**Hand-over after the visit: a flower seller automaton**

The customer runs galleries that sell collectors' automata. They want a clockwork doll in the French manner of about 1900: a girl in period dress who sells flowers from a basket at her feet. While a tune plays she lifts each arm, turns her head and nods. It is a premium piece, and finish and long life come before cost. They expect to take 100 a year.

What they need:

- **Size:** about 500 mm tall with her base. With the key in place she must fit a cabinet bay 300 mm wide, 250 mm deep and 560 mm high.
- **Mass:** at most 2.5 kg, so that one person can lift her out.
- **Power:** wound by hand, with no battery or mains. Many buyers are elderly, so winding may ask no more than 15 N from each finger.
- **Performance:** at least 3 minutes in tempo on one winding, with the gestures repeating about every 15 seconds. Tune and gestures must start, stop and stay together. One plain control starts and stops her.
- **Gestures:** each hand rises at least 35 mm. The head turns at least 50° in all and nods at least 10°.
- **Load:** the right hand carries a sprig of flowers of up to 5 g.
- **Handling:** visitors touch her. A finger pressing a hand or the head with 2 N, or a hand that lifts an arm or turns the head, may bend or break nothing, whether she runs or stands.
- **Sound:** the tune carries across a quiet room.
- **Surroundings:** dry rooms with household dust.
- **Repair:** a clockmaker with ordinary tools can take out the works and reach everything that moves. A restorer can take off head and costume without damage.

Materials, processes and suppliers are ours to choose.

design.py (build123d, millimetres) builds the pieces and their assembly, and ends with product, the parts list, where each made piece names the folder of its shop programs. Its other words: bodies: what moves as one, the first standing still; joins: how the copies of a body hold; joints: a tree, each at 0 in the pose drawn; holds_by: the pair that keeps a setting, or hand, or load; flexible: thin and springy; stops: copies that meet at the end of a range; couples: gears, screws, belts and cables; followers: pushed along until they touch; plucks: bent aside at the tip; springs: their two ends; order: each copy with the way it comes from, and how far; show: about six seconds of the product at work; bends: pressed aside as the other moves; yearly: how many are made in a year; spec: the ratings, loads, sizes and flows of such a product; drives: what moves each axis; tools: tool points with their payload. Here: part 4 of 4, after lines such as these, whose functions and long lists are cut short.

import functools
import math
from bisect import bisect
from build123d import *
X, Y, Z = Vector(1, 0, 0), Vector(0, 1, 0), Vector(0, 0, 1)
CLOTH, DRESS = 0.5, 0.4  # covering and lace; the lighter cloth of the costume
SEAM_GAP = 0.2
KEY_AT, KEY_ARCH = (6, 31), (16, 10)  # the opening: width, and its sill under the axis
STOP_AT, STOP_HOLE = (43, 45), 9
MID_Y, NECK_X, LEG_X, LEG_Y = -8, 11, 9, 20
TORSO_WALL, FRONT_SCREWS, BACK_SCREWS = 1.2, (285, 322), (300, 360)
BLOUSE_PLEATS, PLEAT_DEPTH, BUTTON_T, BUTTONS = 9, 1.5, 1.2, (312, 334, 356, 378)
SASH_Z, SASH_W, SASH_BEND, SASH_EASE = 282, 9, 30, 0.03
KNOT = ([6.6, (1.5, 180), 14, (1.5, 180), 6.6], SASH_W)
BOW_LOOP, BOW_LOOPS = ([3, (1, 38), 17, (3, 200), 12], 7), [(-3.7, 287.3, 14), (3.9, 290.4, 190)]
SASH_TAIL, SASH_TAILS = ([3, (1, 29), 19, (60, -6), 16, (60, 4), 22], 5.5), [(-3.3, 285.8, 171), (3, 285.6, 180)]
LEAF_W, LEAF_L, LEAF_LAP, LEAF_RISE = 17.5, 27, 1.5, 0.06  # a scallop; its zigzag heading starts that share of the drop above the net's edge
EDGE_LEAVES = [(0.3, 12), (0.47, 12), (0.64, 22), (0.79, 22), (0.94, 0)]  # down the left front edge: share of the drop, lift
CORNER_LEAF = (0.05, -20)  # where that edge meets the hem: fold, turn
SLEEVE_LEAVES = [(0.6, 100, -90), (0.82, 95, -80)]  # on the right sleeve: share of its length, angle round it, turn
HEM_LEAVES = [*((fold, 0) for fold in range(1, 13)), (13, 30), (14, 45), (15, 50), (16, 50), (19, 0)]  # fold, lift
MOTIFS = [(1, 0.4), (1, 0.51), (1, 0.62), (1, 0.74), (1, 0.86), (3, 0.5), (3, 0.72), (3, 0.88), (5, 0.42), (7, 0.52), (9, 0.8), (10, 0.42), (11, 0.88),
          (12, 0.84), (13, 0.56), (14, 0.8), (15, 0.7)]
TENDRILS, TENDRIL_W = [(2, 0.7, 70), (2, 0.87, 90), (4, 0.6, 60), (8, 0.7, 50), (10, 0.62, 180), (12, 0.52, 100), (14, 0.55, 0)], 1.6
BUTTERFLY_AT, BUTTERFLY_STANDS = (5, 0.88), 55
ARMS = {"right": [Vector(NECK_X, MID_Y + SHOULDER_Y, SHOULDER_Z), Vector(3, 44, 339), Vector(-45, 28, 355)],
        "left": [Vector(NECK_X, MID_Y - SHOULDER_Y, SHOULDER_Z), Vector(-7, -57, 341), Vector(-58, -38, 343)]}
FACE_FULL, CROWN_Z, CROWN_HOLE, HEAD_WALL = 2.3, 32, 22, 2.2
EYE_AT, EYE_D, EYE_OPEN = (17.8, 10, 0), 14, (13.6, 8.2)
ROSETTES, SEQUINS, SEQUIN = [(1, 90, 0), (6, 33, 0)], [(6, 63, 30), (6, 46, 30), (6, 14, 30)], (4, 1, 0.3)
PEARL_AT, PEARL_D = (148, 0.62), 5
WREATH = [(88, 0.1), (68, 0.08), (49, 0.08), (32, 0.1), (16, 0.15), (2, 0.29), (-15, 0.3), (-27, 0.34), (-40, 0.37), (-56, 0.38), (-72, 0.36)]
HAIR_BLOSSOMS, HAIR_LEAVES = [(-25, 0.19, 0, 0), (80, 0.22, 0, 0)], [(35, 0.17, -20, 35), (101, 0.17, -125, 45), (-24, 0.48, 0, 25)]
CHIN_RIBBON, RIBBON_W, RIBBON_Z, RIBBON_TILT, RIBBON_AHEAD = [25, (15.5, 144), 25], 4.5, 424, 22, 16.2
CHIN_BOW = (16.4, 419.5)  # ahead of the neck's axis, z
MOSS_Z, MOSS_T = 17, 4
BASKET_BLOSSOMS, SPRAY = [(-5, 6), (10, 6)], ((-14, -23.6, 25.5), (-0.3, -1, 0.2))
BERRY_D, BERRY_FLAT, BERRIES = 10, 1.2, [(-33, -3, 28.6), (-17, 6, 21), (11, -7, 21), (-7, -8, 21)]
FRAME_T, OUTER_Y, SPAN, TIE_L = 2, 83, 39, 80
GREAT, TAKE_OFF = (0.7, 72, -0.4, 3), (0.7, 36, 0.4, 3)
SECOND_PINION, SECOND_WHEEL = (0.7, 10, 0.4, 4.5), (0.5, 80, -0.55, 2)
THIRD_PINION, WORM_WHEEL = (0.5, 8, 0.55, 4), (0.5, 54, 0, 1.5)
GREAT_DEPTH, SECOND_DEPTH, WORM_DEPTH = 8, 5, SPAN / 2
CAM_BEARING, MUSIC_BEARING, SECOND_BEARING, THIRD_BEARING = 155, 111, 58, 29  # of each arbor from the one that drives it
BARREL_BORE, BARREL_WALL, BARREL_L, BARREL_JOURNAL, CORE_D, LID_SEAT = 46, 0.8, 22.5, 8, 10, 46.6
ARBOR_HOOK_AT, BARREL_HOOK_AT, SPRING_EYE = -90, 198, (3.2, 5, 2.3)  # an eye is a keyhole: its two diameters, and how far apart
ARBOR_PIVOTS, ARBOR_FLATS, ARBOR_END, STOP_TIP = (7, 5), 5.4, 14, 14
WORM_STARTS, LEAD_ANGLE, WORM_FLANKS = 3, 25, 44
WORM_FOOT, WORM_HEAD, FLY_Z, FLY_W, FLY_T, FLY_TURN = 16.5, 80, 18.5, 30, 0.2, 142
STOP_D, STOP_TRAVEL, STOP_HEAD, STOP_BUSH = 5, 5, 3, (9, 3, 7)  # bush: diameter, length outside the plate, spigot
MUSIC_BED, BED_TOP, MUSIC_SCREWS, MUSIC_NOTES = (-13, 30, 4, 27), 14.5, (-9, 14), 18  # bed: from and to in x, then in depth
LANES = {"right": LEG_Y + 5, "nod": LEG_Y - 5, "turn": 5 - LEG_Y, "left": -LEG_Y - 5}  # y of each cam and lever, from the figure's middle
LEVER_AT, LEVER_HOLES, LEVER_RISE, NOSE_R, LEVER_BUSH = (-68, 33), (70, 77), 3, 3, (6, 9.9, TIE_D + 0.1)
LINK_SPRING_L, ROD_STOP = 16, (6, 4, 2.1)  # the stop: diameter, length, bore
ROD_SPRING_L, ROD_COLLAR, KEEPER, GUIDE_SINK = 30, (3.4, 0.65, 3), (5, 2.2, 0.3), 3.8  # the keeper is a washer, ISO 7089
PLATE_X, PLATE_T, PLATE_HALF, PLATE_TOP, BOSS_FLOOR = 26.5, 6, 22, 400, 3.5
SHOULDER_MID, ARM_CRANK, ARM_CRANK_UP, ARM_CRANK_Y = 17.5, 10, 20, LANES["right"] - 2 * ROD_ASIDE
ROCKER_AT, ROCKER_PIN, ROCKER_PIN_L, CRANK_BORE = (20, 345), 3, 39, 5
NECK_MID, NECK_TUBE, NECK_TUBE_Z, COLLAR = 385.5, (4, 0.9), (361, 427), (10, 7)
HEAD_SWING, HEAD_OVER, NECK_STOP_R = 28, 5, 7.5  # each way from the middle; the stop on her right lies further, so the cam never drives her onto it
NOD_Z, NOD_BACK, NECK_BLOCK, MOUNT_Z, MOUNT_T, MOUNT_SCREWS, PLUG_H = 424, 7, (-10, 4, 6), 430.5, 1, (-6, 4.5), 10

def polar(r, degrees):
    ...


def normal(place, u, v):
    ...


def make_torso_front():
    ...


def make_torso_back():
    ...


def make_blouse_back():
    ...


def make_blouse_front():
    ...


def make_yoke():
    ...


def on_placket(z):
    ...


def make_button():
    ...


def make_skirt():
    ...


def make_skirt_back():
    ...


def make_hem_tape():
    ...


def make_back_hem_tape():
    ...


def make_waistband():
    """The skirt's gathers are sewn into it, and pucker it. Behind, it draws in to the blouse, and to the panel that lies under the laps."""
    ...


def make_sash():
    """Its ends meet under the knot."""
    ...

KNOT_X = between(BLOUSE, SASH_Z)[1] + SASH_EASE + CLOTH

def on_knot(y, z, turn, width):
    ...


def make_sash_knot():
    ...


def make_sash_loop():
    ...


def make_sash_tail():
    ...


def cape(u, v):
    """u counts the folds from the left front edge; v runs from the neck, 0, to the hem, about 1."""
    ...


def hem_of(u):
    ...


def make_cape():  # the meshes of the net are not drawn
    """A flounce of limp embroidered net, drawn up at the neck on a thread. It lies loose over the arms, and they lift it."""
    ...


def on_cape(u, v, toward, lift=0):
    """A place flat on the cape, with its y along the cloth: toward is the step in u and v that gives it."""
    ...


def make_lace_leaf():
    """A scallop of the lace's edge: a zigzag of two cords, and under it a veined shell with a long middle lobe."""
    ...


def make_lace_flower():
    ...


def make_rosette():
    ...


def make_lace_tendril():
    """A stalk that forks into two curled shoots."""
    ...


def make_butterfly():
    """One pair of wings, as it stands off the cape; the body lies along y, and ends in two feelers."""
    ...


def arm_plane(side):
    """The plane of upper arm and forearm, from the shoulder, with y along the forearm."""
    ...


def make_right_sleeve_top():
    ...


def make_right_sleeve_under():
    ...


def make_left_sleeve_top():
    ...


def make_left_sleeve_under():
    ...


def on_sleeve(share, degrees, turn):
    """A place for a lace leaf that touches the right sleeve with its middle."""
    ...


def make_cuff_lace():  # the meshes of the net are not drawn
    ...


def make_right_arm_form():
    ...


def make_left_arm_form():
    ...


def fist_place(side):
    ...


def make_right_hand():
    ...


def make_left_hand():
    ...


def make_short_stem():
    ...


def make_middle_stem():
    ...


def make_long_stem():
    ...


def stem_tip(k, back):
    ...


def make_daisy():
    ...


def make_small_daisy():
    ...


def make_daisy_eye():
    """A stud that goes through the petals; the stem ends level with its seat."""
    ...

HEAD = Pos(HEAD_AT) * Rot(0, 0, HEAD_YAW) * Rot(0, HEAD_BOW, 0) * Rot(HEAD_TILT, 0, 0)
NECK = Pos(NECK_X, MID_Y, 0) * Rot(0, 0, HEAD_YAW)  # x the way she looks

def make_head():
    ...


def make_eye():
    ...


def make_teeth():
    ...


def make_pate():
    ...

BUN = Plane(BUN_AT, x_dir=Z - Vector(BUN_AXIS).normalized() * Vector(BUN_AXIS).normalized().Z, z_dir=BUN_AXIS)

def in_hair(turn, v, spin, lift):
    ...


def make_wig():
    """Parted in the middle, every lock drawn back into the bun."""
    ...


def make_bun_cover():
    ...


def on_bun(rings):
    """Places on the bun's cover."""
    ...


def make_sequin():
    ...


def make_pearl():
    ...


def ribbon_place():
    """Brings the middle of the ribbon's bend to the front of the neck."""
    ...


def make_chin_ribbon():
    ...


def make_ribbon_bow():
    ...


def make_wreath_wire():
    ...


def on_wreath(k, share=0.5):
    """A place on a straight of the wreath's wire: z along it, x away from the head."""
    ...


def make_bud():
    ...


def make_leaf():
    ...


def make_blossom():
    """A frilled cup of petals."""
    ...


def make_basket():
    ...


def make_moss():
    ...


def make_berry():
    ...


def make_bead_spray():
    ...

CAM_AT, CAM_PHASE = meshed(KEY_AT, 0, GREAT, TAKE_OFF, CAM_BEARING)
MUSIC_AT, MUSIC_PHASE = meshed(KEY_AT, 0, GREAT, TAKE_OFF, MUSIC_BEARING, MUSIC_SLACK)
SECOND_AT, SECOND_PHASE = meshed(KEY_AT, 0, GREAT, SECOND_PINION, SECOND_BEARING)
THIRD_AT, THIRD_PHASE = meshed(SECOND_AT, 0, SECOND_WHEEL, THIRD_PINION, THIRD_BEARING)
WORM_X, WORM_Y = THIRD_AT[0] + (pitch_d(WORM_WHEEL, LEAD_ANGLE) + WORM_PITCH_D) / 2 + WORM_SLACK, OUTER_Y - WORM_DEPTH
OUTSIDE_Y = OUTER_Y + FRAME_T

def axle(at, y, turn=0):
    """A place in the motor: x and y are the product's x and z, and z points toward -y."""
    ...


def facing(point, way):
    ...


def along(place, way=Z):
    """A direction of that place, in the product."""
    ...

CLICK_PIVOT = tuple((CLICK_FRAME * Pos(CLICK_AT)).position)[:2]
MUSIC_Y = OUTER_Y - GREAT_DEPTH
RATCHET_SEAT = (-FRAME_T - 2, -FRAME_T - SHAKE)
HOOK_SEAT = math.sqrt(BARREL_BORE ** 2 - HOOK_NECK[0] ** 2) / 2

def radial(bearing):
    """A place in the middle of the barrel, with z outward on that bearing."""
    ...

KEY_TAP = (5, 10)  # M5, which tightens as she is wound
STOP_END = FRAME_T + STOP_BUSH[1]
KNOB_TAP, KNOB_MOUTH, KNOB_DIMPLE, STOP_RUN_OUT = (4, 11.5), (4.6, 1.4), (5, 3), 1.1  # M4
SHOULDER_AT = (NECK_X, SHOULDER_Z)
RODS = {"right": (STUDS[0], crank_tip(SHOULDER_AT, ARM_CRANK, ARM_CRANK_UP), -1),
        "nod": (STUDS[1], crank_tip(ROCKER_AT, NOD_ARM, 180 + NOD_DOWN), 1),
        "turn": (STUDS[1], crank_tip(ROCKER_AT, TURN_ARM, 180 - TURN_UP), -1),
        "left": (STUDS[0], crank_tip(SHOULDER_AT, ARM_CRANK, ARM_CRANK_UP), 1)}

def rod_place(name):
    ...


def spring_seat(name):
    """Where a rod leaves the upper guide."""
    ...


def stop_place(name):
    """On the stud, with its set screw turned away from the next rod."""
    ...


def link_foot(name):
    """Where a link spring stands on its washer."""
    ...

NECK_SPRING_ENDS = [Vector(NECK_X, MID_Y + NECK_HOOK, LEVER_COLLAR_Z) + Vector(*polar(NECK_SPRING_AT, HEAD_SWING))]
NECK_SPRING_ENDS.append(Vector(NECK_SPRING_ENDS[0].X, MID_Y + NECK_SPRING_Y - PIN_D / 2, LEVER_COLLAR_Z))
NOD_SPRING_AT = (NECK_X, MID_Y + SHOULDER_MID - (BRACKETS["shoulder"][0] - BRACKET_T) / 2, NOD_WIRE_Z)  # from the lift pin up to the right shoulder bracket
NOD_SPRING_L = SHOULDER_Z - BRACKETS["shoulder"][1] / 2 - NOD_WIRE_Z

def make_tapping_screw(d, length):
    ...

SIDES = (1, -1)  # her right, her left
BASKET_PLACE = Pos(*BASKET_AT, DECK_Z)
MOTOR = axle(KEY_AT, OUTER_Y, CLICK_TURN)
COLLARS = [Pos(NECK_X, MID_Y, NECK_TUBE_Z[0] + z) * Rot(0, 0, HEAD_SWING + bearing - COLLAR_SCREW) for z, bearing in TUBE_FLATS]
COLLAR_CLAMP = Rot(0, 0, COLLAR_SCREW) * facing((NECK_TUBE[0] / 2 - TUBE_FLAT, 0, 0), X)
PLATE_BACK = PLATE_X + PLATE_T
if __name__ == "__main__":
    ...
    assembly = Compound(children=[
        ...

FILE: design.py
        Pos() * make_torso_front(),  # Torso front-1
        Pos() * make_torso_back(),  # Torso back-1
        *[facing((PLATE_BACK + BOSS_FLOOR, MID_Y, z), X) * make_tapping_screw(2.9, 9.5) for z in BACK_SCREWS],  # Tapping screw
        *[facing((PLATE_X - BOSS_FLOOR, MID_Y, z), -X) * make_tapping_screw(2.9, 9.5) for z in FRONT_SCREWS],  # Tapping screw
        Pos() * make_blouse_front(),  # Blouse front-1
        Pos() * make_yoke(),  # Yoke-1
        Pos() * make_blouse_back(),  # Blouse back-1
        *[on_placket(z) * make_button() for z in BUTTONS],  # Button
        Pos() * make_skirt(),  # Skirt-1
        Pos() * make_skirt_back(),  # Skirt back-1
        Pos() * make_hem_tape(),  # Hem tape-1
        Pos() * make_back_hem_tape(),  # Back hem tape-1
        Pos() * make_waistband(),  # Waistband-1
        Pos(KNOT_X, MID_Y + SEAM_GAP / 2, SASH_Z) * Rot(0, 0, 90) * make_sash(),  # Sash-1
        Pos(KNOT_X, MID_Y + KNOT[0][0] - KNOT[0][2] / 2, SASH_Z) * Rot(0, 0, -90) * make_sash_knot(),  # Sash knot-1
        *[on_knot(*end, BOW_LOOP[1]) * make_sash_loop() for end in BOW_LOOPS],  # Sash loop
        *[on_knot(*end, SASH_TAIL[1]) * make_sash_tail() for end in SASH_TAILS],  # Sash tail
        Pos() * make_cape(),  # Cape-1
        *[on_cape(u, hem_of(u) - LEAF_RISE, (0, 1), lift) * make_lace_leaf() for u, lift in HEM_LEAVES],  # Lace leaf
        *[on_cape(0, v, (-1, 0), lift) * make_lace_leaf() for v, lift in EDGE_LEAVES],  # Lace leaf
        on_cape(CORNER_LEAF[0], hem_of(CORNER_LEAF[0]) - LEAF_RISE, (0, 1)) * Rot(0, 0, CORNER_LEAF[1]) * make_lace_leaf(),  # Lace leaf-23
        *[on_sleeve(*place) * make_lace_leaf() for place in SLEEVE_LEAVES],  # Sleeve lace
        arm_plane("right").location * make_cuff_lace(),  # Cuff lace-1
        *[on_cape(u, v, (0, 1)) * make_lace_flower() for u, v in MOTIFS],  # Lace flower
        *[on_cape(u, v, (0, 1)) * Rot(0, 0, turn) * make_lace_tendril() for u, v, turn in TENDRILS],  # Lace tendril
        on_cape(*BUTTERFLY_AT, (0, -1)) * Rot(0, -BUTTERFLY_STANDS, 0) * make_butterfly(),  # Butterfly-1
        arm_plane("right").location * make_right_sleeve_top(),  # Right sleeve top-1
        arm_plane("right").location * make_right_sleeve_under(),  # Right sleeve under-1
        arm_plane("left").location * make_left_sleeve_top(),  # Left sleeve top-1
        arm_plane("left").location * make_left_sleeve_under(),  # Left sleeve under-1
        arm_plane("right").location * make_right_arm_form(),  # Right arm form-1
        arm_plane("left").location * make_left_arm_form(),  # Left arm form-1
        fist_place("right") * make_right_hand(),  # Right hand-1
        fist_place("left") * make_left_hand(),  # Left hand-1
        Pos() * make_short_stem(),  # Short stem-1
        Pos() * make_middle_stem(),  # Middle stem-1
        Pos() * make_long_stem(),  # Long stem-1
        stem_tip(0, CLOTH) * make_small_daisy(),  # Small daisy-1
        *[stem_tip(k, CLOTH) * make_daisy() for k in (1, 2)],  # Daisy
        *[stem_tip(k, 0) * make_daisy_eye() for k in range(3)],  # Daisy eye

        HEAD * make_head(),  # Head-1
        *[HEAD * Pos(EYE_AT[0], side * EYE_AT[1], EYE_AT[2]) * make_eye() for side in SIDES],  # Eye
        HEAD * make_teeth(),  # Teeth-1
        HEAD * Pos(0, 0, CROWN_Z) * make_pate(),  # Pate-1
        HEAD * make_wig(),  # Wig-1
        HEAD * BUN.location * make_bun_cover(),  # Bun cover-1
        *[place * make_rosette() for place in on_bun(ROSETTES)],  # Rosette
        *[place * make_sequin() for place in on_bun(SEQUINS)],  # Sequin
        in_hair(*PEARL_AT, 0, 0) * Pos(0, 0, PEARL_D / 2 + 1) * make_pearl(),  # Pearl-1
        NECK * Pos(0, 0, RIBBON_Z) * Rot(0, RIBBON_TILT, 0) * ribbon_place() * make_chin_ribbon(),  # Chin ribbon-1
        NECK * Plane((CHIN_BOW[0], 0, CHIN_BOW[1]), x_dir=Y, z_dir=X).location * make_ribbon_bow(),  # Ribbon bow-1
        HEAD * make_wreath_wire(),  # Wreath wire-1
        *[on_wreath(k) * make_bud() for k in range(1, len(WREATH) - 2)],  # Bud
        *[in_hair(*place) * make_blossom() for place in HAIR_BLOSSOMS],  # Blossom
        *[in_hair(*place) * make_leaf() for place in HAIR_LEAVES],  # Leaf

        BASKET_PLACE * make_basket(),  # Basket-1
        BASKET_PLACE * Pos(0, 0, MOSS_Z) * make_moss(),  # Moss-1
        *[BASKET_PLACE * Pos(at) * make_berry() for at in BERRIES],  # Berry
        *[BASKET_PLACE * Pos(x, y, MOSS_Z + MOSS_T) * Rot(0, 0, x) * make_blossom() for x, y in BASKET_BLOSSOMS],  # Blossom
        BASKET_PLACE * Plane(SPRAY[0], x_dir=Z.cross(Vector(SPRAY[1])), z_dir=SPRAY[1]).location * make_bead_spray(),  # Bead spray-1
    ])


def copies(name, first, last=None):
    """Copies 1 to first, or first to last."""
    return [f"{name}-{k}" for k in (range(first, last + 1) if last else range(1, first + 1))]


def made(material, finish, *names, **more):
    return {name: {"folder": name.lower().replace(" ", "_").replace("-", "_"), "material": material, "finish": finish, **more} for name in names}


def thread(male, d, pitch, start, end):
    return {"male": male, "d": d, "pitch": pitch, "from": list(start), "to": list(end)}


def point(at, y):
    return [at[0], y, at[1]]


def hinge(name, at, axis, on="frame", **more):
    return {"name": name, "type": "hinge", "on": on, "moves": name, "at": list(at), "axis": list(axis), **more}


def put(names, way=None, travel=0):
    step = {"put": [names] if isinstance(names, str) else names}
    return step if way is None else {**step, "from": list(way), "travel": travel}


def led(name, *moves):
    return {"put": [name], "path": [list(move) for move in moves]}


def laid(how, *names):
    return [{"put": [name], "in_place": how} for name in names]


def group(name, *steps):
    return {"group": name, "steps": list(steps)}


STEEL, TOUGH, BRASS, SHEET_STEEL, SHEET_BRASS = "free-cutting steel 11SMnPb30", "alloy steel 42CrMo4", "brass C360", "steel DC01", "brass C260"
CREAM, LACE, SASH, BROWN, BLACK = "#d8d0b4", "#e6e0c8", "#94685a", "#8a6238", "#25201e"
MOVEMENT = "musical movement, 18 notes, open bed with drive shaft, no spring"
FLOUNCE = "embroidered cotton net flounce 130 with scalloped edge, ivory, by the metre"
HEM_FACING = "cotton bias tape 8, by the metre"
CAPE_LACE = ["Cape-1", *copies("Lace leaf", len(HEM_LEAVES) + len(EDGE_LEAVES) + 1), *copies("Lace flower", len(MOTIFS)),
             *copies("Lace tendril", len(TENDRILS))]
SLEEVE_LACES = [*copies("Sleeve lace", len(SLEEVE_LEAVES)), "Cuff lace-1"]
BUN_TRIM = {f"{name}-{k}": place for name, rings in (("Rosette", ROSETTES), ("Sequin", SEQUINS)) for k, place in enumerate(on_bun(rings), 1)}
BUDS = len(WREATH) - 3
RIGHT_ARM = ["Right arm wire-1", "Right arm form-1", "Right hand-1", "Right sleeve top-1", "Right sleeve under-1", *SLEEVE_LACES,
             "Short stem-1", "Middle stem-1", "Long stem-1", "Small daisy-1", *copies("Daisy", 2), *copies("Daisy eye", 3)]
LEFT_ARM = ["Left arm wire-1", "Left arm form-1", "Left hand-1", "Left sleeve top-1", "Left sleeve under-1"]
SPRIGS = [("Short stem-1", "Small daisy-1", "Daisy eye-1"), ("Middle stem-1", "Daisy-1", "Daisy eye-2"), ("Long stem-1", "Daisy-2", "Daisy eye-3")]
CAMS = {"right": "Right arm cam-1", "nod": "Nod cam-1", "turn": "Turn cam-1", "left": "Left arm cam-1"}
ROD_COPIES = {"right": "Arm rod-1", "nod": "Nod rod-1", "turn": "Turn rod-1", "left": "Arm rod-2"}
# what each rod pulls: the joint, its crank, the way it returns, and the stroke of the rod
CRANKED = {"right": ("right arm", "Arm crank-1", -1, [-7, 0]), "nod": ("nod crank", "Nod crank-1", 1, [0, 2.7]),
           "turn": ("turn crank", "Turn crank-1", -1, [-7.6, 0]), "left": ("left arm", "Arm crank-2", -1, [-5.3, 0])}
HAIR_TRIM = [*copies("Blossom", len(HAIR_BLOSSOMS)), *copies("Leaf", len(HAIR_LEAVES))]
FLOWERS = copies("Blossom", len(HAIR_BLOSSOMS) + 1, len(HAIR_BLOSSOMS) + len(BASKET_BLOSSOMS))
LEFTWARD = along(NECK, Y)


def rod_group(k, name):
    """Collar and keeper are soldered on the bench; the spring is slid on from the foot, and so can be changed."""
    down, hook = along(rod_place(name), -Z), along(rod_place(name), Y)
    return group(f"{name} rod", put(ROD_COPIES[name]), put(f"Rod collar-{k}", down, 260), put(f"@{name} crank", hook, 10), put(f"Keeper-{k}", hook, 8),
                 put(f"Rod spring-{k}", down, 260))


def rod_step(name):
    return put(f"@{name} rod", along(rod_place(name)), 400)


def link_steps(k, name):
    """The stop sets where the arm or the head rests, and the nuts then set the spring."""
    down = along(rod_place(name), -Z)
    return [put(f"Stop screw-{k}", along(stop_place(name), X), 6),
            *(put(copy, down, 25) for copy in (f"Link spring-{k}", f"Link washer-{k}", f"Rod nut-{k}", f"Rod nut-{k + 4}"))]


def arm_steps(side, name):
    lengthways, across = along(fist_place(side), X), arm_plane(side).z_dir * (1 if side == "right" else -1)
    return [put(f"{name} arm wire-1"), put(f"{name} arm form-1", lengthways, 70), put(f"{name} hand-1", lengthways, 20),
            put(f"{name} sleeve under-1", across * -1, 30), put(f"{name} sleeve top-1", across, 30)]


product = {
    "name": "Flower seller automaton",
    "yearly": 100,
    "pieces": {
        **made("plywood", "plywood", "Deck", "Bottom", "Body plate"),
        **made("beech", "beech", "Post", "Hip block", "Neck plug"),
        **made("galvanised steel DX51D", "zinc steel", "Wall", "Seam strap"),
        **made(SHEET_STEEL, "steel", "Lever"),
        **made(SHEET_BRASS, "brass", "Outer plate", "Inner plate", "Cam bracket", "Second wheel", "Cam wheel", "Cock", "Right arm cam", "Nod cam",
               "Turn cam", "Left arm cam",
               "Foot plate", "Leg tube", "Shoulder bracket", "Neck bracket", "Rocker bracket", "Arm crank", "Nod crank", "Turn crank", "Head mount",
               "Rod collar", "Lower guide", "Upper guide", "Music shelf"),
        **made(BRASS, "brass", "Pillar", "Great wheel", "Worm wheel", "Music wheel", "Barrel drum", "Barrel lid", "Click bush", "Stop bush",
               "Cam hub", "Spacer", "Lever bush", "Lever stud", "Rod stop", "Arm hub", "Rocker hub", "Neck collar", "Neck block"),
        **made("steel C45", "steel", "Second arbor", "Third arbor", "Worm", "Ratchet", "Click", "Camshaft", "Nod wire", "Rocker pin", "Nod pin"),
        **made(TOUGH, "steel", "Neck tube"),
        **made(TOUGH, "steel", "Winding arbor", threads=[thread(True, 5, 0.8, (0, 0, -ARBOR_END), (0, 0, RATCHET_SEAT[0]))]),
        **made(STEEL, "steel", "Tie bar", "Arbor hook"),
        **made("mild steel S235", "steel", "Barrel hook", set=True),
        **made(TOUGH, "steel", "Stop rod", threads=[thread(True, 4, 0.7, (0, 0, STOP_END + STOP_RUN_OUT), (0, 0, STOP_TIP))]),
        **made("cast steel", "blackened steel", "Key", threads=[thread(False, 5, 0.8, (0, 0, 0), (0, 0, KEY_TAP[1]))]),
        **made("acetal (POM)", f"{LACE} plastic", "Stop knob", threads=[thread(False, 4, 0.7, (0, 0, KNOB_MOUTH[1]), (0, 0, KNOB_TAP[1]))]),
        **made("spring steel", "steel", "Fly", "Thrust plate", "Rod spring", "Link spring", "Neck spring", "Nod spring", "Right arm wire", "Left arm wire"),
        **made("spring steel", "steel", "Click spring", "Stop spring", flexible=True),
        **made("mild steel S235", "steel", "Arm rod", "Nod rod", "Turn rod"),
        **made("spring steel", "blackened steel", "Short stem", "Middle stem", "Long stem"),
        **made(SHEET_BRASS, "brass", "Wreath wire"),
        **made("PA12", f"{CREAM} plastic", "Torso front", "Torso back", "Right arm form", "Left arm form"),
        **made("PA12", f"{BROWN} paint", "Leg", "Basket"),
        **made("resin", f"{BROWN} paint", "Right hand", "Left hand"),
        **made("resin", f"{BLACK} paint", "Shoe", "Berry"),
        **made("resin", "#c9968a paint", "Head"),
        **made("resin", f"{LACE} plastic", "Teeth", "Bud"),
        **made("resin", "#a08a48 paint", "Blossom"),
        **made("resin", "#d9cf8e paint", "Bead spray"),
        **made("acrylic", f"{LACE} plastic", "Button"),
        **made("cork", "cork", "Pate"),
        **made("felt", "#2f2a18 felt", "Moss"),
        **made("resin", "#6b5430 paint", "Daisy eye"),
        **made("leather", "#45484a leather", "Foot band"),
        **made("fabric", "#8f8150 fabric", "Wall cloth"),
        **made("fabric", "#74664e fabric", "Deck cloth"),
        **made("fabric", f"{CREAM} fabric", "Skirt", "Skirt back", "Blouse front", "Yoke", "Blouse back", "Right sleeve top",
               "Right sleeve under", "Left sleeve top", "Left sleeve under"),
        **made("fabric", f"{LACE} fabric", "Chin ribbon", "Ribbon bow"),
        **made("fabric", "#3a3a38 fabric", "Rosette"),
        **made("fabric", f"{SASH} fabric", "Sash", "Sash knot", "Sash loop", "Sash tail"),
        **made("fabric", "#9a8a68 fabric", "Daisy", "Small daisy"),
        **made("fabric", "#74796e fabric", "Bun cover"),
        **made("fabric", "#506030 fabric", "Leaf"),
        "Wig": {"bought": "mohair doll's wig with bun, for a head of 170 round", "material": "felt", "finish": "#3d2b1a felt", "grams": 14},
        "Eye": {"bought": "glass doll's eye 14, brown", "material": "glass", "finish": "#33241a plastic", "grams": 1.2},
        "Sequin": {"bought": "flat sequin 4, gunmetal", "material": "PET", "finish": "#3a3a38 plastic", "grams": 0.005},
        "Pearl": {"bought": "glass pearl bead 5", "material": "glass", "finish": f"{LACE} plastic", "grams": 0.16},
        "Cape": {"bought": FLOUNCE, "material": "fabric", "finish": "#c2b99c fabric", "grams": 2},
        **{name: {"bought": what, "material": "fabric", "finish": f"{LACE} fabric", "grams": grams} for name, what, grams in [
            ("Lace leaf", FLOUNCE, 0.04), ("Lace flower", FLOUNCE, 0.02), ("Lace tendril", FLOUNCE, 0.01),
            ("Sleeve lace", "scalloped cotton lace edging 27, ivory, by the metre", 0.04), ("Cuff lace", "gathered cotton net frill 25, by the metre", 0.1),
            ("Butterfly", "lace butterfly motif 45, ivory", 0.15)]},
        **{name: {"bought": what, "material": "fabric", "finish": f"{CREAM} fabric", "grams": grams} for name, what, grams in [
            ("Hem tape", HEM_FACING, 0.4), ("Back hem tape", HEM_FACING, 0.6), ("Waistband", "cotton gathering tape 6, by the metre", 0.3)]},
        "Cord": {"bought": "three-ply upholstery cord 5.4, cotton", "material": "fabric", "finish": "#9c8260 fabric", "grams": 7},
        "Braid": {"bought": "ribbed upholstery braid 17, cotton", "material": "fabric", "finish": "#dccb9f fabric", "grams": 8},
        "Fringe": {"bought": "upholstery fringe 40, twisted cotton", "material": "fabric", "finish": "#b39b74 fabric", "grams": 9},
        "Mainspring": {"bought": "hole-end clock mainspring 18 x 0.3 x 1500, for a barrel of 46", "material": "spring steel",
                       "finish": "blackened steel", "grams": 64, "flexible": True},
        "Music frame": {"bought": MOVEMENT, "material": "zinc", "finish": "zinc steel", "grams": 36,
                        "threads": [thread(False, 3, 0.5, (x, BED_TOP, sum(MUSIC_BED[2:]) / 2), (x, BED_TOP - 3, sum(MUSIC_BED[2:]) / 2))
                                    for x in MUSIC_SCREWS]},
        "Music comb": {"bought": MOVEMENT, "material": "spring steel", "finish": "steel", "grams": 3},
        "Music cylinder": {"bought": MOVEMENT, "material": "brass", "finish": "brass", "grams": 8},
        "Nail": {"bought": "nail 1.2 x 15, flat head 2.8, steel", "material": "steel", "finish": "steel", "grams": 0.139},
        **{name: {"bought": size} for name, size in {
            "Wood screw": "WOOD 3x20", "Bottom screw": "WOOD 3x16", "Rod nut": "ISO4032 M2", "Tapping screw": "TAPPING 2.9x9.5",
            "Music screw": "ISO7045 M3x5", "Shelf screw": "ISO7045 M2.5x6", "Shelf washer": "ISO7089 M2.5", "Anchor screw": "ISO7045 M2x20",
            "Keeper": "ISO7089 M2", "Link washer": "ISO7089 M2", "Stop screw": "ISO4026 M2x3",
            "Pillar screw": "ISO7045 M2.5x6", "Post screw": "ISO7045 M2.5x8", "Short screw": "ISO7045 M2x4", "Bracket screw": "ISO7045 M2x8",
            "Small screw": "ISO7045 M2x3", "Plug screw": "TAPPING 2.2x9.5",
            "Cam screw": "ISO4026 M3x6", "Set screw": "ISO4026 M2.5x3", "Lock nut": "ISO4032 M2.5", "Tie nut": "ISO4032 M3",
            "Ratchet nut": "ISO4032 M5", "Steady pin": "ISO2338 2x4", "Stop pin": "ISO2338 2x8", "Cam dowel": "ISO2338 2x12",
            "Long pin": "ISO2338 2x18", "Rocker clip": "DIN6799 2.3", "Nod clip": "DIN6799 1.5"}.items()},
    },
    "bodies": {
        "frame": ["Deck-1"],
        "key": ["Winding arbor-1", "Arbor hook-1", "Ratchet-1", "Ratchet nut-1", "Key-1"],
        "click": ["Click-1"],
        "stop": ["Stop rod-1", "Stop knob-1"],
        "barrel": ["Great wheel-1", "Barrel drum-1", "Barrel hook-1", "Barrel lid-1"],
        "second": ["Second arbor-1", "Second wheel-1"],
        "third": ["Third arbor-1", "Worm wheel-1"],
        "fly": ["Worm-1", "Fly-1"],
        "music": ["Music cylinder-1", "Music wheel-1", "Set screw-1"],
        "camshaft": ["Camshaft-1", "Cam wheel-1", *copies("Cam hub", 2), *copies("Cam screw", 2), *copies("Cam dowel", 4), *CAMS.values()],
        **{f"{name} lever": [f"Lever-{k}", f"Lever bush-{k}", f"Lever stud-{k}"] for k, name in enumerate(LANES, 1)},
        **{f"{name} rod": [copy, *(f"{piece}-{k}" for piece in ("Rod collar", "Keeper", "Rod stop", "Stop screw", "Link washer", "Rod nut")),
                           f"Rod nut-{k + 4}"] for k, (name, copy) in enumerate(ROD_COPIES.items(), 1)},
        "right arm": ["Arm hub-1", "Arm crank-1", "Set screw-2", *RIGHT_ARM],
        "left arm": ["Arm hub-2", "Arm crank-2", "Set screw-3", *LEFT_ARM],
        "nod crank": ["Rocker hub-1", "Nod crank-1", "Long pin-1"],
        "turn crank": ["Rocker hub-2", "Turn crank-1"],
        "neck": ["Neck tube-1", *copies("Neck collar", 2), "Set screw-4", "Post screw-2", "Long pin-2", "Stop pin-3", "Neck block-1"],
        "nod wire": ["Nod wire-1"],
        "head": ["Head mount-1", "Nod pin-1", "Nod clip-1", "Neck plug-1", *copies("Plug screw", 2), "Head-1", *copies("Eye", 2), "Teeth-1", "Pate-1",
                 "Wig-1", "Bun cover-1", *BUN_TRIM, "Pearl-1", "Chin ribbon-1", "Ribbon bow-1", "Wreath wire-1", *copies("Bud", BUDS), *HAIR_TRIM],
    },
    "joins": [
        *([a, b, "press"] for a, b in [
            ("Barrel lid-1", "Barrel drum-1"), ("Second wheel-1", "Second arbor-1"), ("Cam wheel-1", "Camshaft-1"),
            *zip(copies("Lever bush", 4), copies("Lever", 4)), ("Worm wheel-1", "Third arbor-1"), ("Long pin-1", "Nod crank-1"),
            ("Long pin-2", "Neck collar-1"), ("Stop pin-3", "Neck collar-2"), *((pin, "Neck bracket-1") for pin in copies("Stop pin", 2)),
            ("Arbor hook-1", "Winding arbor-1"), *((pin, "Inner plate-1") for pin in copies("Steady pin", 4)),
            *((pin, f"Cam hub-{k // 2 + 1}") for k, pin in enumerate(copies("Cam dowel", 4)))]),
        ["Barrel hook-1", "Barrel drum-1", "stake"],
        *([f"{name} clip-1", f"{name} pin-1", "snap"] for name in ("Rocker", "Nod")),
        *([a, b, "solder"] for a, b in [
            ("Barrel drum-1", "Great wheel-1"), ("Stop bush-1", "Outer plate-1"), ("Fly-1", "Worm-1"),
            *((cam, f"Cam hub-{k // 2 + 1}") for k, cam in enumerate(CAMS.values())), ("Leg tube-1", "Foot plate-1"), ("Leg tube-2", "Foot plate-1"),
            *zip(copies("Arm crank", 2), copies("Arm hub", 2)), ("Nod crank-1", "Rocker hub-1"), ("Turn crank-1", "Rocker hub-2"),
            ("Neck block-1", "Neck tube-1"), ("Seam strap-1", "Wall-1"), *zip(copies("Keeper", 4), ROD_COPIES.values()),
            *zip(copies("Lever stud", 4), copies("Lever", 4)), *zip(copies("Rod collar", 4), ROD_COPIES.values())]),
        *([a, b, "glue"] for a, b in [
            ("Deck cloth-1", "Deck-1"), ("Foot band-1", "Wall-1"), ("Wall cloth-1", "Wall-1"), ("Fringe-1", "Wall cloth-1"),
            ("Cord-1", "Deck cloth-1"),
            *((f"{name}-{k}", f"Leg tube-{k}") for name in ("Shoe", "Leg") for k in (1, 2)), ("Hip block-1", "Leg tube-1"),
            ("Hip block-1", "Leg tube-2"),
            ("Blouse back-1", "Torso back-1"),
            *((f"{name} hand-1", f"{name} {piece}-1") for name in ("Right", "Left") for piece in ("arm wire", "sleeve top", "sleeve under")),
            *((f"{name} arm form-1", f"{name} {piece}-1") for name in ("Right", "Left") for piece in ("arm wire", "sleeve top", "sleeve under")),
            *(pair for stem, flower, eye in SPRIGS for pair in ((stem, "Right hand-1"), (eye, stem), (flower, eye))),
            *((piece, "Head-1") for piece in ("Neck plug-1", "Eye-1", "Eye-2", "Teeth-1", "Pate-1", "Wig-1")),
            *((bud, "Wreath wire-1") for bud in copies("Bud", BUDS)),
            *((piece, "Wig-1") for piece in ["Bun cover-1", "Pearl-1", "Chin ribbon-1", *HAIR_TRIM]), *((piece, "Bun cover-1") for piece in BUN_TRIM),
            ("Basket-1", "Deck cloth-1"), ("Moss-1", "Basket-1"), ("Bead spray-1", "Basket-1"), ("Berry-1", "Basket-1"),
            *((piece, "Moss-1") for piece in [*copies("Berry", 2, len(BERRIES)), *FLOWERS])]),
        *([a, b, "sew"] for a, b in [
            ("Braid-1", "Fringe-1"), ("Ribbon bow-1", "Chin ribbon-1"),
            ("Blouse front-1", "Blouse back-1"), ("Yoke-1", "Blouse front-1"),
            *((button, "Blouse front-1") for button in copies("Button", len(BUTTONS))),
            *((panel, "Waistband-1") for panel in ("Skirt-1", "Skirt back-1", "Blouse front-1", "Blouse back-1")), ("Skirt-1", "Skirt back-1"),
            ("Hem tape-1", "Skirt-1"), ("Back hem tape-1", "Skirt back-1"),
            ("Sash-1", "Blouse back-1"), ("Sash knot-1", "Sash-1"),
            *((end, "Sash knot-1") for end in copies("Sash loop", 2) + copies("Sash tail", 2)),
            ("Cape-1", "Blouse back-1"), *((lace, "Cape-1") for lace in [*CAPE_LACE[1:], "Butterfly-1"]),
            *((lace, "Right sleeve top-1") for lace in SLEEVE_LACES),
            ("Right sleeve top-1", "Right sleeve under-1"), ("Left sleeve top-1", "Left sleeve under-1")]),
        ["Wreath wire-1", "Wig-1", "tie"],
    ],

    "joints": [
        hinge("key", point(KEY_AT, OUTER_Y), -Y, holds_by=["Click-1", "Ratchet-1"]),
        hinge("click", point(CLICK_PIVOT, OUTSIDE_Y), -Y, range=[-9, 0]),
        {"name": "stop", "type": "slide", "on": "frame", "moves": "stop", "at": point(STOP_AT, OUTER_Y), "axis": list(Y), "range": [0, STOP_TRAVEL],
         "holds_by": ["Stop spring-1", "Stop rod-1"]},
        # the barrel runs on the winding arbor, not in the frame, and the stop holds it through the train, by barring the fly
        hinge("barrel", point(KEY_AT, OUTER_Y - GREAT_DEPTH), -Y, after={"stop": STOP_TRAVEL}),
        hinge("second", point(SECOND_AT, OUTER_Y), -Y),
        hinge("third", point(THIRD_AT, OUTER_Y), -Y),
        hinge("fly", (WORM_X, WORM_Y, WORM_HEAD), Z),
        hinge("music", point(MUSIC_AT, MUSIC_Y), -Y),
        hinge("camshaft", point(CAM_AT, OUTER_Y), -Y),
        *(hinge(f"{name} lever", point(LEVER_AT, MID_Y + y), -Y, range=[-6, 2]) for name, y in LANES.items()),
        # a rod also sways a little in its guides as lever and crank swing
        *({"name": f"{name} rod", "type": "slide", "on": "frame", "moves": f"{name} rod", "at": list((rod_place(name) * Pos(0, 0, 140)).position),
           "axis": list(along(rod_place(name))), "range": CRANKED[name][3]} for name in RODS),
        hinge("right arm", point(SHOULDER_AT, MID_Y + SHOULDER_MID), Y, range=[0, 41]),
        hinge("left arm", point(SHOULDER_AT, MID_Y - SHOULDER_MID), Y, range=[0, 31]),
        hinge("nod crank", point(ROCKER_AT, MID_Y + LANES["nod"]), Y, range=[0, 11]),
        hinge("turn crank", point(ROCKER_AT, MID_Y + LANES["turn"]), -Y, range=[0, 40]),
        hinge("neck", (NECK_X, MID_Y, NECK_MID), Z, range=[-2 * HEAD_SWING - HEAD_OVER, 0]),
        {"name": "nod wire", "type": "slide", "on": "neck", "moves": "nod wire", "at": [NECK_X, MID_Y, NECK_MID], "axis": list(Z), "range": [0, 1.7]},
        hinge("head", (NECK * Pos(-NOD_BACK, 0, NOD_Z)).position, LEFTWARD * -1, "neck", range=[0, 13]),
    ],
    "stops": [{"joint": "stop", "at": 0, "between": ["Stop knob-1", "Stop bush-1"]},
              {"joint": "stop", "at": STOP_TRAVEL, "between": ["Stop rod-1", "Stop bush-1"]},
              *({"joint": f"{name} arm", "at": 0, "between": [f"Arm crank-{k}", f"Shoulder bracket-{k}"]} for k, name in enumerate(ARMS, 1)),
              {"joint": "neck", "at": 0, "between": ["Stop pin-3", "Stop pin-1"]},
              {"joint": "neck", "at": -2 * HEAD_SWING - HEAD_OVER, "between": ["Stop pin-3", "Stop pin-2"]}],
    "couples": [
        {"follows": "second", "drive": "barrel", "ratio": -GREAT[1] / SECOND_PINION[1], "between": ["Second arbor-1", "Great wheel-1"]},
        {"follows": "third", "drive": "second", "ratio": -SECOND_WHEEL[1] / THIRD_PINION[1], "between": ["Third arbor-1", "Second wheel-1"]},
        {"follows": "fly", "drive": "third", "ratio": -WORM_WHEEL[1] / WORM_STARTS, "starts": WORM_STARTS, "between": ["Worm-1", "Worm wheel-1"]},
        {"follows": "camshaft", "drive": "barrel", "ratio": -GREAT[1] / TAKE_OFF[1], "between": ["Cam wheel-1", "Great wheel-1"]},
        {"follows": "music", "drive": "barrel", "ratio": -GREAT[1] / TAKE_OFF[1], "between": ["Music wheel-1", "Great wheel-1"]},
    ],
    "followers": [
        {"joint": "click", "between": ["Click-1", "Ratchet-1"], "toward": 1},
        *({"joint": f"{name} lever", "between": [f"Lever-{k}", CAMS[name]], "toward": 1} for k, name in enumerate(LANES, 1)),
        *({"joint": f"{name} rod", "between": [f"Rod stop-{k}", f"Lever stud-{k}"], "toward": -1} for k, name in enumerate(RODS, 1)),
        *({"joint": joint, "between": [crank_copy, ROD_COPIES[name]], "toward": way} for name, (joint, crank_copy, way, _) in CRANKED.items()),
        {"joint": "neck", "between": ["Long pin-2", "Turn crank-1"], "toward": 1},
        {"joint": "nod wire", "between": ["Nod wire-1", "Long pin-1"], "toward": -1},
        {"joint": "head", "between": ["Head mount-1", "Nod wire-1"], "toward": -1},
    ],
    "plucks": [["Music comb-1", "Music cylinder-1"]],
    "bends": [["Click spring-1", "Click-1"], ["Stop spring-1", "Stop rod-1"],
              # the arms lift the limp net and its edge, which hang over them
              *([lace, f"{name} {piece}-1"] for name, laces in (("Right", ["Cape-1", "Lace leaf-16"]), ("Left", ["Cape-1", *copies("Lace leaf", 20, 21)]))
                for lace in laces for piece in ("hand", "arm form", "sleeve top", "sleeve under"))],
    "springs": [
        *({"copy": f"Rod spring-{k}", "from": ["frame", list(spring_seat(name).position)],
           "to": [f"{name} rod", list((spring_seat(name) * Pos(0, 0, ROD_SPRING_L)).position)]} for k, name in enumerate(RODS, 1)),
        *({"copy": f"Link spring-{k}", "from": [f"{name} rod", list(link_foot(name).position)],
           "to": [f"{name} lever", list((link_foot(name) * Pos(0, 0, LINK_SPRING_L)).position)]} for k, name in enumerate(RODS, 1)),
        {"copy": "Mainspring-1", "from": ["key", list((MOTOR * radial(ARBOR_HOOK_AT) * Pos(0, 0, CORE_D / 2)).position)],
         "to": ["barrel", list((MOTOR * radial(BARREL_HOOK_AT) * Pos(0, 0, HOOK_SEAT)).position)]},
        # these two end in hooks, round the lift pin and through a bracket's eye, and round the screws of collar and anchor;
        # only their coils are drawn
        {"copy": "Nod spring-1", "from": ["nod crank", list(NOD_SPRING_AT)], "to": ["frame", list(Vector(NOD_SPRING_AT) + Z * NOD_SPRING_L)]},
        {"copy": "Neck spring-1", "from": ["neck", list(NECK_SPRING_ENDS[0])], "to": ["frame", list(NECK_SPRING_ENDS[1])]},
    ],
    "order": [
        group("drum", put("Barrel drum-1"), put("Barrel hook-1", along(MOTOR * radial(BARREL_HOOK_AT), -Z), 10)),
        group("arbor", put("Winding arbor-1"), put("Arbor hook-1", along(MOTOR * radial(ARBOR_HOOK_AT)), 15)),
        group("barrel", put("Great wheel-1"), put("@drum", -Y, 10), put("@arbor", -Y, 50), *laid("wound", "Mainspring-1"), put("Barrel lid-1", -Y, 15)),
        group("second", put("Second arbor-1"), put("Second wheel-1", Y, 12)),
        group("third", put("Third arbor-1"), put("Worm wheel-1", -Y, 25)),
        group("camshaft", put("Camshaft-1"), put("Cam wheel-1", Y, 15)),
        group("inner frame", put("Inner plate-1"), put(copies("Tie bar", 2), -Y, 10), put(copies("Tie nut", 2), Y, 10)),
        group("governor", put("Worm-1"), put("Fly-1", along(Rot(0, 0, FLY_TURN), -Y), 10)),
        group("top cock", put("Cock-2"), put("Thrust plate-1", Z, 20), put("Small screw-5", Z, 20)),
        group("right cams", put("Cam hub-1"), put(copies("Cam dowel", 2), Y, 15), put(CAMS["right"], Y, 10), put(CAMS["nod"], -Y, 10)),
        group("left cams", put("Cam hub-2"), put(copies("Cam dowel", 3, 4), Y, 15), put(CAMS["turn"], Y, 10), put(CAMS["left"], -Y, 10)),
        *(group(f"lever {k}", put(f"Lever bush-{k}"), put(f"Lever-{k}", -Y, 10), put(f"Lever stud-{k}", Y * side, 10))
          for k, (_, _, side) in enumerate(RODS.values(), 1)),
        group("music", put(["Music frame-1", "Music comb-1", "Music cylinder-1"]), put("Music wheel-1", Y, 12),
              put("Set screw-1", along(axle(MUSIC_AT, 0, MUSIC_PHASE), X), 15),
              put("Music shelf-1", Z, 10), put(copies("Music screw", 2), Z, 20)),
        group("motor", put("Outer plate-1"), put("Stop bush-1", Y, 10), put("Stop rod-1", -Y, 25), put("Click-1", Y, 10), put("Click bush-1", Y, 10),
              put("Post screw-1", Y, 12), put("Lock nut-1", -Y, 10),
              put(copies("Pillar", 4), -Y, 15), put(copies("Pillar screw", 4), Y, 10),
              *(put(f"@{name}", -Y, 60) for name in ("second", "third", "barrel", "camshaft")), put("@inner frame", -Y, 95),
              put(copies("Pillar screw", 5, 8), -Y, 10),
              put("@music", along(axle(MUSIC_AT, 0, MUSIC_BEARING), X), 45), put(copies("Shelf washer", 2), -Y, 5), put(copies("Shelf screw", 2), -Y, 10),
              put("@governor", X, 40), put("Cock-1", -Z, 25), put("@top cock", Z, 30), put(copies("Short screw", 2), -Y, 10),
              put(copies("Steady pin", 4), Y, 10),
              put("Ratchet-1", Y, 15), put("Ratchet nut-1", Y, 15), put(["Click spring-1", "Stop spring-1"], -X, 10),
              put(copies("Small screw", 4), Y, 10),
              put("@right cams", -Y, 75), put("@left cams", -Y, 40), put(copies("Cam screw", 2), Z, 25),
              *(put(name, -Y, 95) for name in ("Spacer-1", "@lever 1", "@lever 2", "Spacer-2", "@lever 3", "@lever 4")),
              put("Cam bracket-1", -Y, 15), put(copies("Tie nut", 3, 4), -Y, 10)),
        group("stand", put("Foot plate-1"), put(copies("Leg tube", 2), Z, 10), put("Lower guide-1", -Z, 10),
              put(copies("Short screw", 3, 4), -Z, 10)),
        *(group(f"{name} crank", put(f"Arm hub-{k}"), put(f"Arm crank-{k}", Y * side, 10)) for k, (name, side) in enumerate(zip(ARMS, SIDES), 1)),
        group("nod crank", put("Rocker hub-1"), put("Nod crank-1", Y, 10), put("Long pin-1", Y, 22)),
        group("turn crank", put("Rocker hub-2"), put("Turn crank-1", -Y, 10)),
        *(rod_group(k, name) for k, name in enumerate(RODS, 1)),
        group("collar 1", put("Neck collar-1"), put("Long pin-2", along(COLLARS[0], X), 10)),
        group("collar 2", put("Neck collar-2"), put("Stop pin-3", along(COLLARS[1], X), 10)),
        group("plug", put("Neck plug-1"), put("Head mount-1", -Z, 10), put(copies("Plug screw", 2), -Z, 15)),
        group("neck tube", put("Neck tube-1"), put("Neck block-1", Z, 10)),
        group("neck", put("Neck bracket-1"), put("@collar 2", -X, 30), put(copies("Stop pin", 2), -Z, 12), put("@collar 1", -Z, 10),
              put("@neck tube", Z, 50),
              *(put(screw, along(place * COLLAR_CLAMP), 10) for screw, place in zip(("Post screw-2", "Set screw-4"), COLLARS))),
        group("anchor", put("Anchor screw-1"), put("Rod nut-9", X, 15)),
        *(group(f"sprig {k}", put(stem), put(flower, along(stem_tip(k, 0)), 10), put(eye, along(stem_tip(k, 0)), 10))
          for k, (stem, flower, eye) in enumerate(SPRIGS)),
        group("right arm", *arm_steps("right", "Right"), *(put(lace, along(on_sleeve(*at)), 15) for lace, at in zip(SLEEVE_LACES, SLEEVE_LEAVES)),
              put("Cuff lace-1", Z, 20), *(put(f"@sprig {k}", Z, 50) for k in range(3))),
        group("left arm", *arm_steps("left", "Left")),
        group("body", put("Body plate-1"), put("Rocker bracket-1", -X, 20), put(copies("Bracket screw", 7, 8), X, 12)),
        group("wall", put("Wall-1"), put("Seam strap-1", -X, 10)),
        group("wreath", put("Wreath wire-1"), *(put(bud, along(on_wreath(k), X), 10) for k, bud in enumerate(copies("Bud", BUDS), 1))),
        group("head", put("Head-1"), *(led(f"Eye-{k}", along(HEAD, X * -15), along(HEAD, Vector(-4, -side * EYE_AT[1], 0)), along(HEAD, Z * 50))
                                       for k, side in enumerate(SIDES, 1)),
              put("Teeth-1", along(HEAD, X), 15), put("Pate-1", along(HEAD), 10), put("Wig-1", along(HEAD, Vector(-1, 0, 1).normalized()), 80),
              put("Bun cover-1", along(HEAD * BUN.location), 30), *(put(piece, along(place), 15) for piece, place in BUN_TRIM.items()),
              put("Pearl-1", along(in_hair(*PEARL_AT, 0, 0)), 20),
              put("@wreath", along(HEAD), 80),
              *(put(piece, along(in_hair(*place[:2], 0, 0)), 20) for piece, place in zip(HAIR_TRIM, HAIR_BLOSSOMS + HAIR_LEAVES)),
              *laid("tied", "Chin ribbon-1", "Ribbon bow-1")),
        group("cape", put(CAPE_LACE), put("Butterfly-1", normal(cape, *BUTTERFLY_AT) * -1, 30)),
        group("skirt", put("Skirt-1"), put("Hem tape-1", -Z, 15)),
        group("skirt back", put("Skirt back-1"), put("Back hem tape-1", -Z, 15)),
        group("basket", put("Basket-1"), led("Moss-1", Z * 12, X * -60), put([*copies("Berry", len(BERRIES)), *FLOWERS], Z, 12),
              put("Bead spray-1", -Y, 15)),

        put("Deck-1"), put("@stand", -Z, 130), put(copies("Tapping screw", 7, 10), -Z, 15),
        put("@motor", -Z, 60), put(copies("Tapping screw", 6), -Z, 15), put(copies("Post", 4), -Z, 105), put(copies("Wood screw", 4), Z, 25),
        put("Deck cloth-1", Z, 120),
        put(copies("Shoe", 2), Z, 120), put(copies("Leg", 2), Z, 110), put("Hip block-1", Z, 25), put("Upper guide-1", Z, 10),
        put(copies("Tapping screw", 11, 12), Z, 15), put("@body", X, 50), put(copies("Wood screw", 5, 6), X, 25),
        put(copies("Rod stop", 4), Z, 10), *(rod_step(name) for name in ("nod", "turn")), put("Rocker pin-1", Y, 45), put("Rocker clip-1", -Z, 10),
        *(rod_step(name) for name in ARMS),
        put(copies("Shoulder bracket", 2), Z, 20), put("@neck", -X, 30), put(copies("Bracket screw", 6), X, 12),
        put("@anchor", -X, 25), put("Rod nut-10", X, 10), put("Neck spring-1", -Z, 8), put("Nod spring-1", -X, 25), put("Nod wire-1", Z, 90),
        *(step for k, name in enumerate(RODS, 1) for step in link_steps(k, name)), put("@right arm", Y, 40), put("@left arm", -Y, 40),
        put(copies("Set screw", 2, 3), -X, 15),
        put("Torso back-1", X, 50), put(copies("Tapping screw", 13, 14), X, 30), led("Torso front-1", X * -20, (-10, 0, -55), Z * -45, X * -60),
        put(copies("Tapping screw", 15, 16), -X, 36),
        put("Blouse back-1", X, 60), led("Blouse front-1", X * -24, Z * 180), led("Yoke-1", X * -24, Z * 60),
        put(copies("Button", len(BUTTONS)), -X, 15), put("@basket", -X, 80),
        put("@skirt", -X, 130), led("@skirt back", Z * -20, X * 130),
        *laid("tied", "Waistband-1", "Sash-1", "Sash knot-1", *copies("Sash loop", 2), *copies("Sash tail", 2)),
        put("@cape", Z, 150), put("@plug", Z, 15), put("Nod pin-1", LEFTWARD, 15), put("Nod clip-1", along(NECK, -X), 10), put("@head", Z, 40),
        put("@wall", -Z, 120), *(put(copies("Nail", 2 * side + 1, 2 * side + 2), Vector(*polar(1, 90 * side)), 20) for side in range(4)),
        *laid("wound", "Foot band-1", "Wall cloth-1", "Fringe-1", "Braid-1", "Cord-1"), put(["Key-1", "Stop knob-1"], Y, 20), put("Bottom-1", -Z, 10),
        put(copies("Bottom screw", 4), -Z, 20),
    ],
    "show": [{"move": {"key": 360}, "seconds": 1}, {"move": {"stop": STOP_TRAVEL}, "seconds": 0.4},
             {"move": {"barrel": 180}, "seconds": 6, "steady": True}, {"move": {"stop": 0}, "seconds": 0.3}],
    # a spring, not a motor: its inner end stands still with the winding arbor, and its outer end turns the drum
    "drives": [{"joint": "barrel", "by": ["Mainspring-1", "Barrel drum-1"], "rated": 0.35, "peak": 0.54, "speed": 12}],
    "tools": [{"on": "Right hand-1", "at": list(ARMS["right"][2]), "payload_kg": 0.005}],
    "spec": {"size": [None, None, 500], "grams": 1700},
}
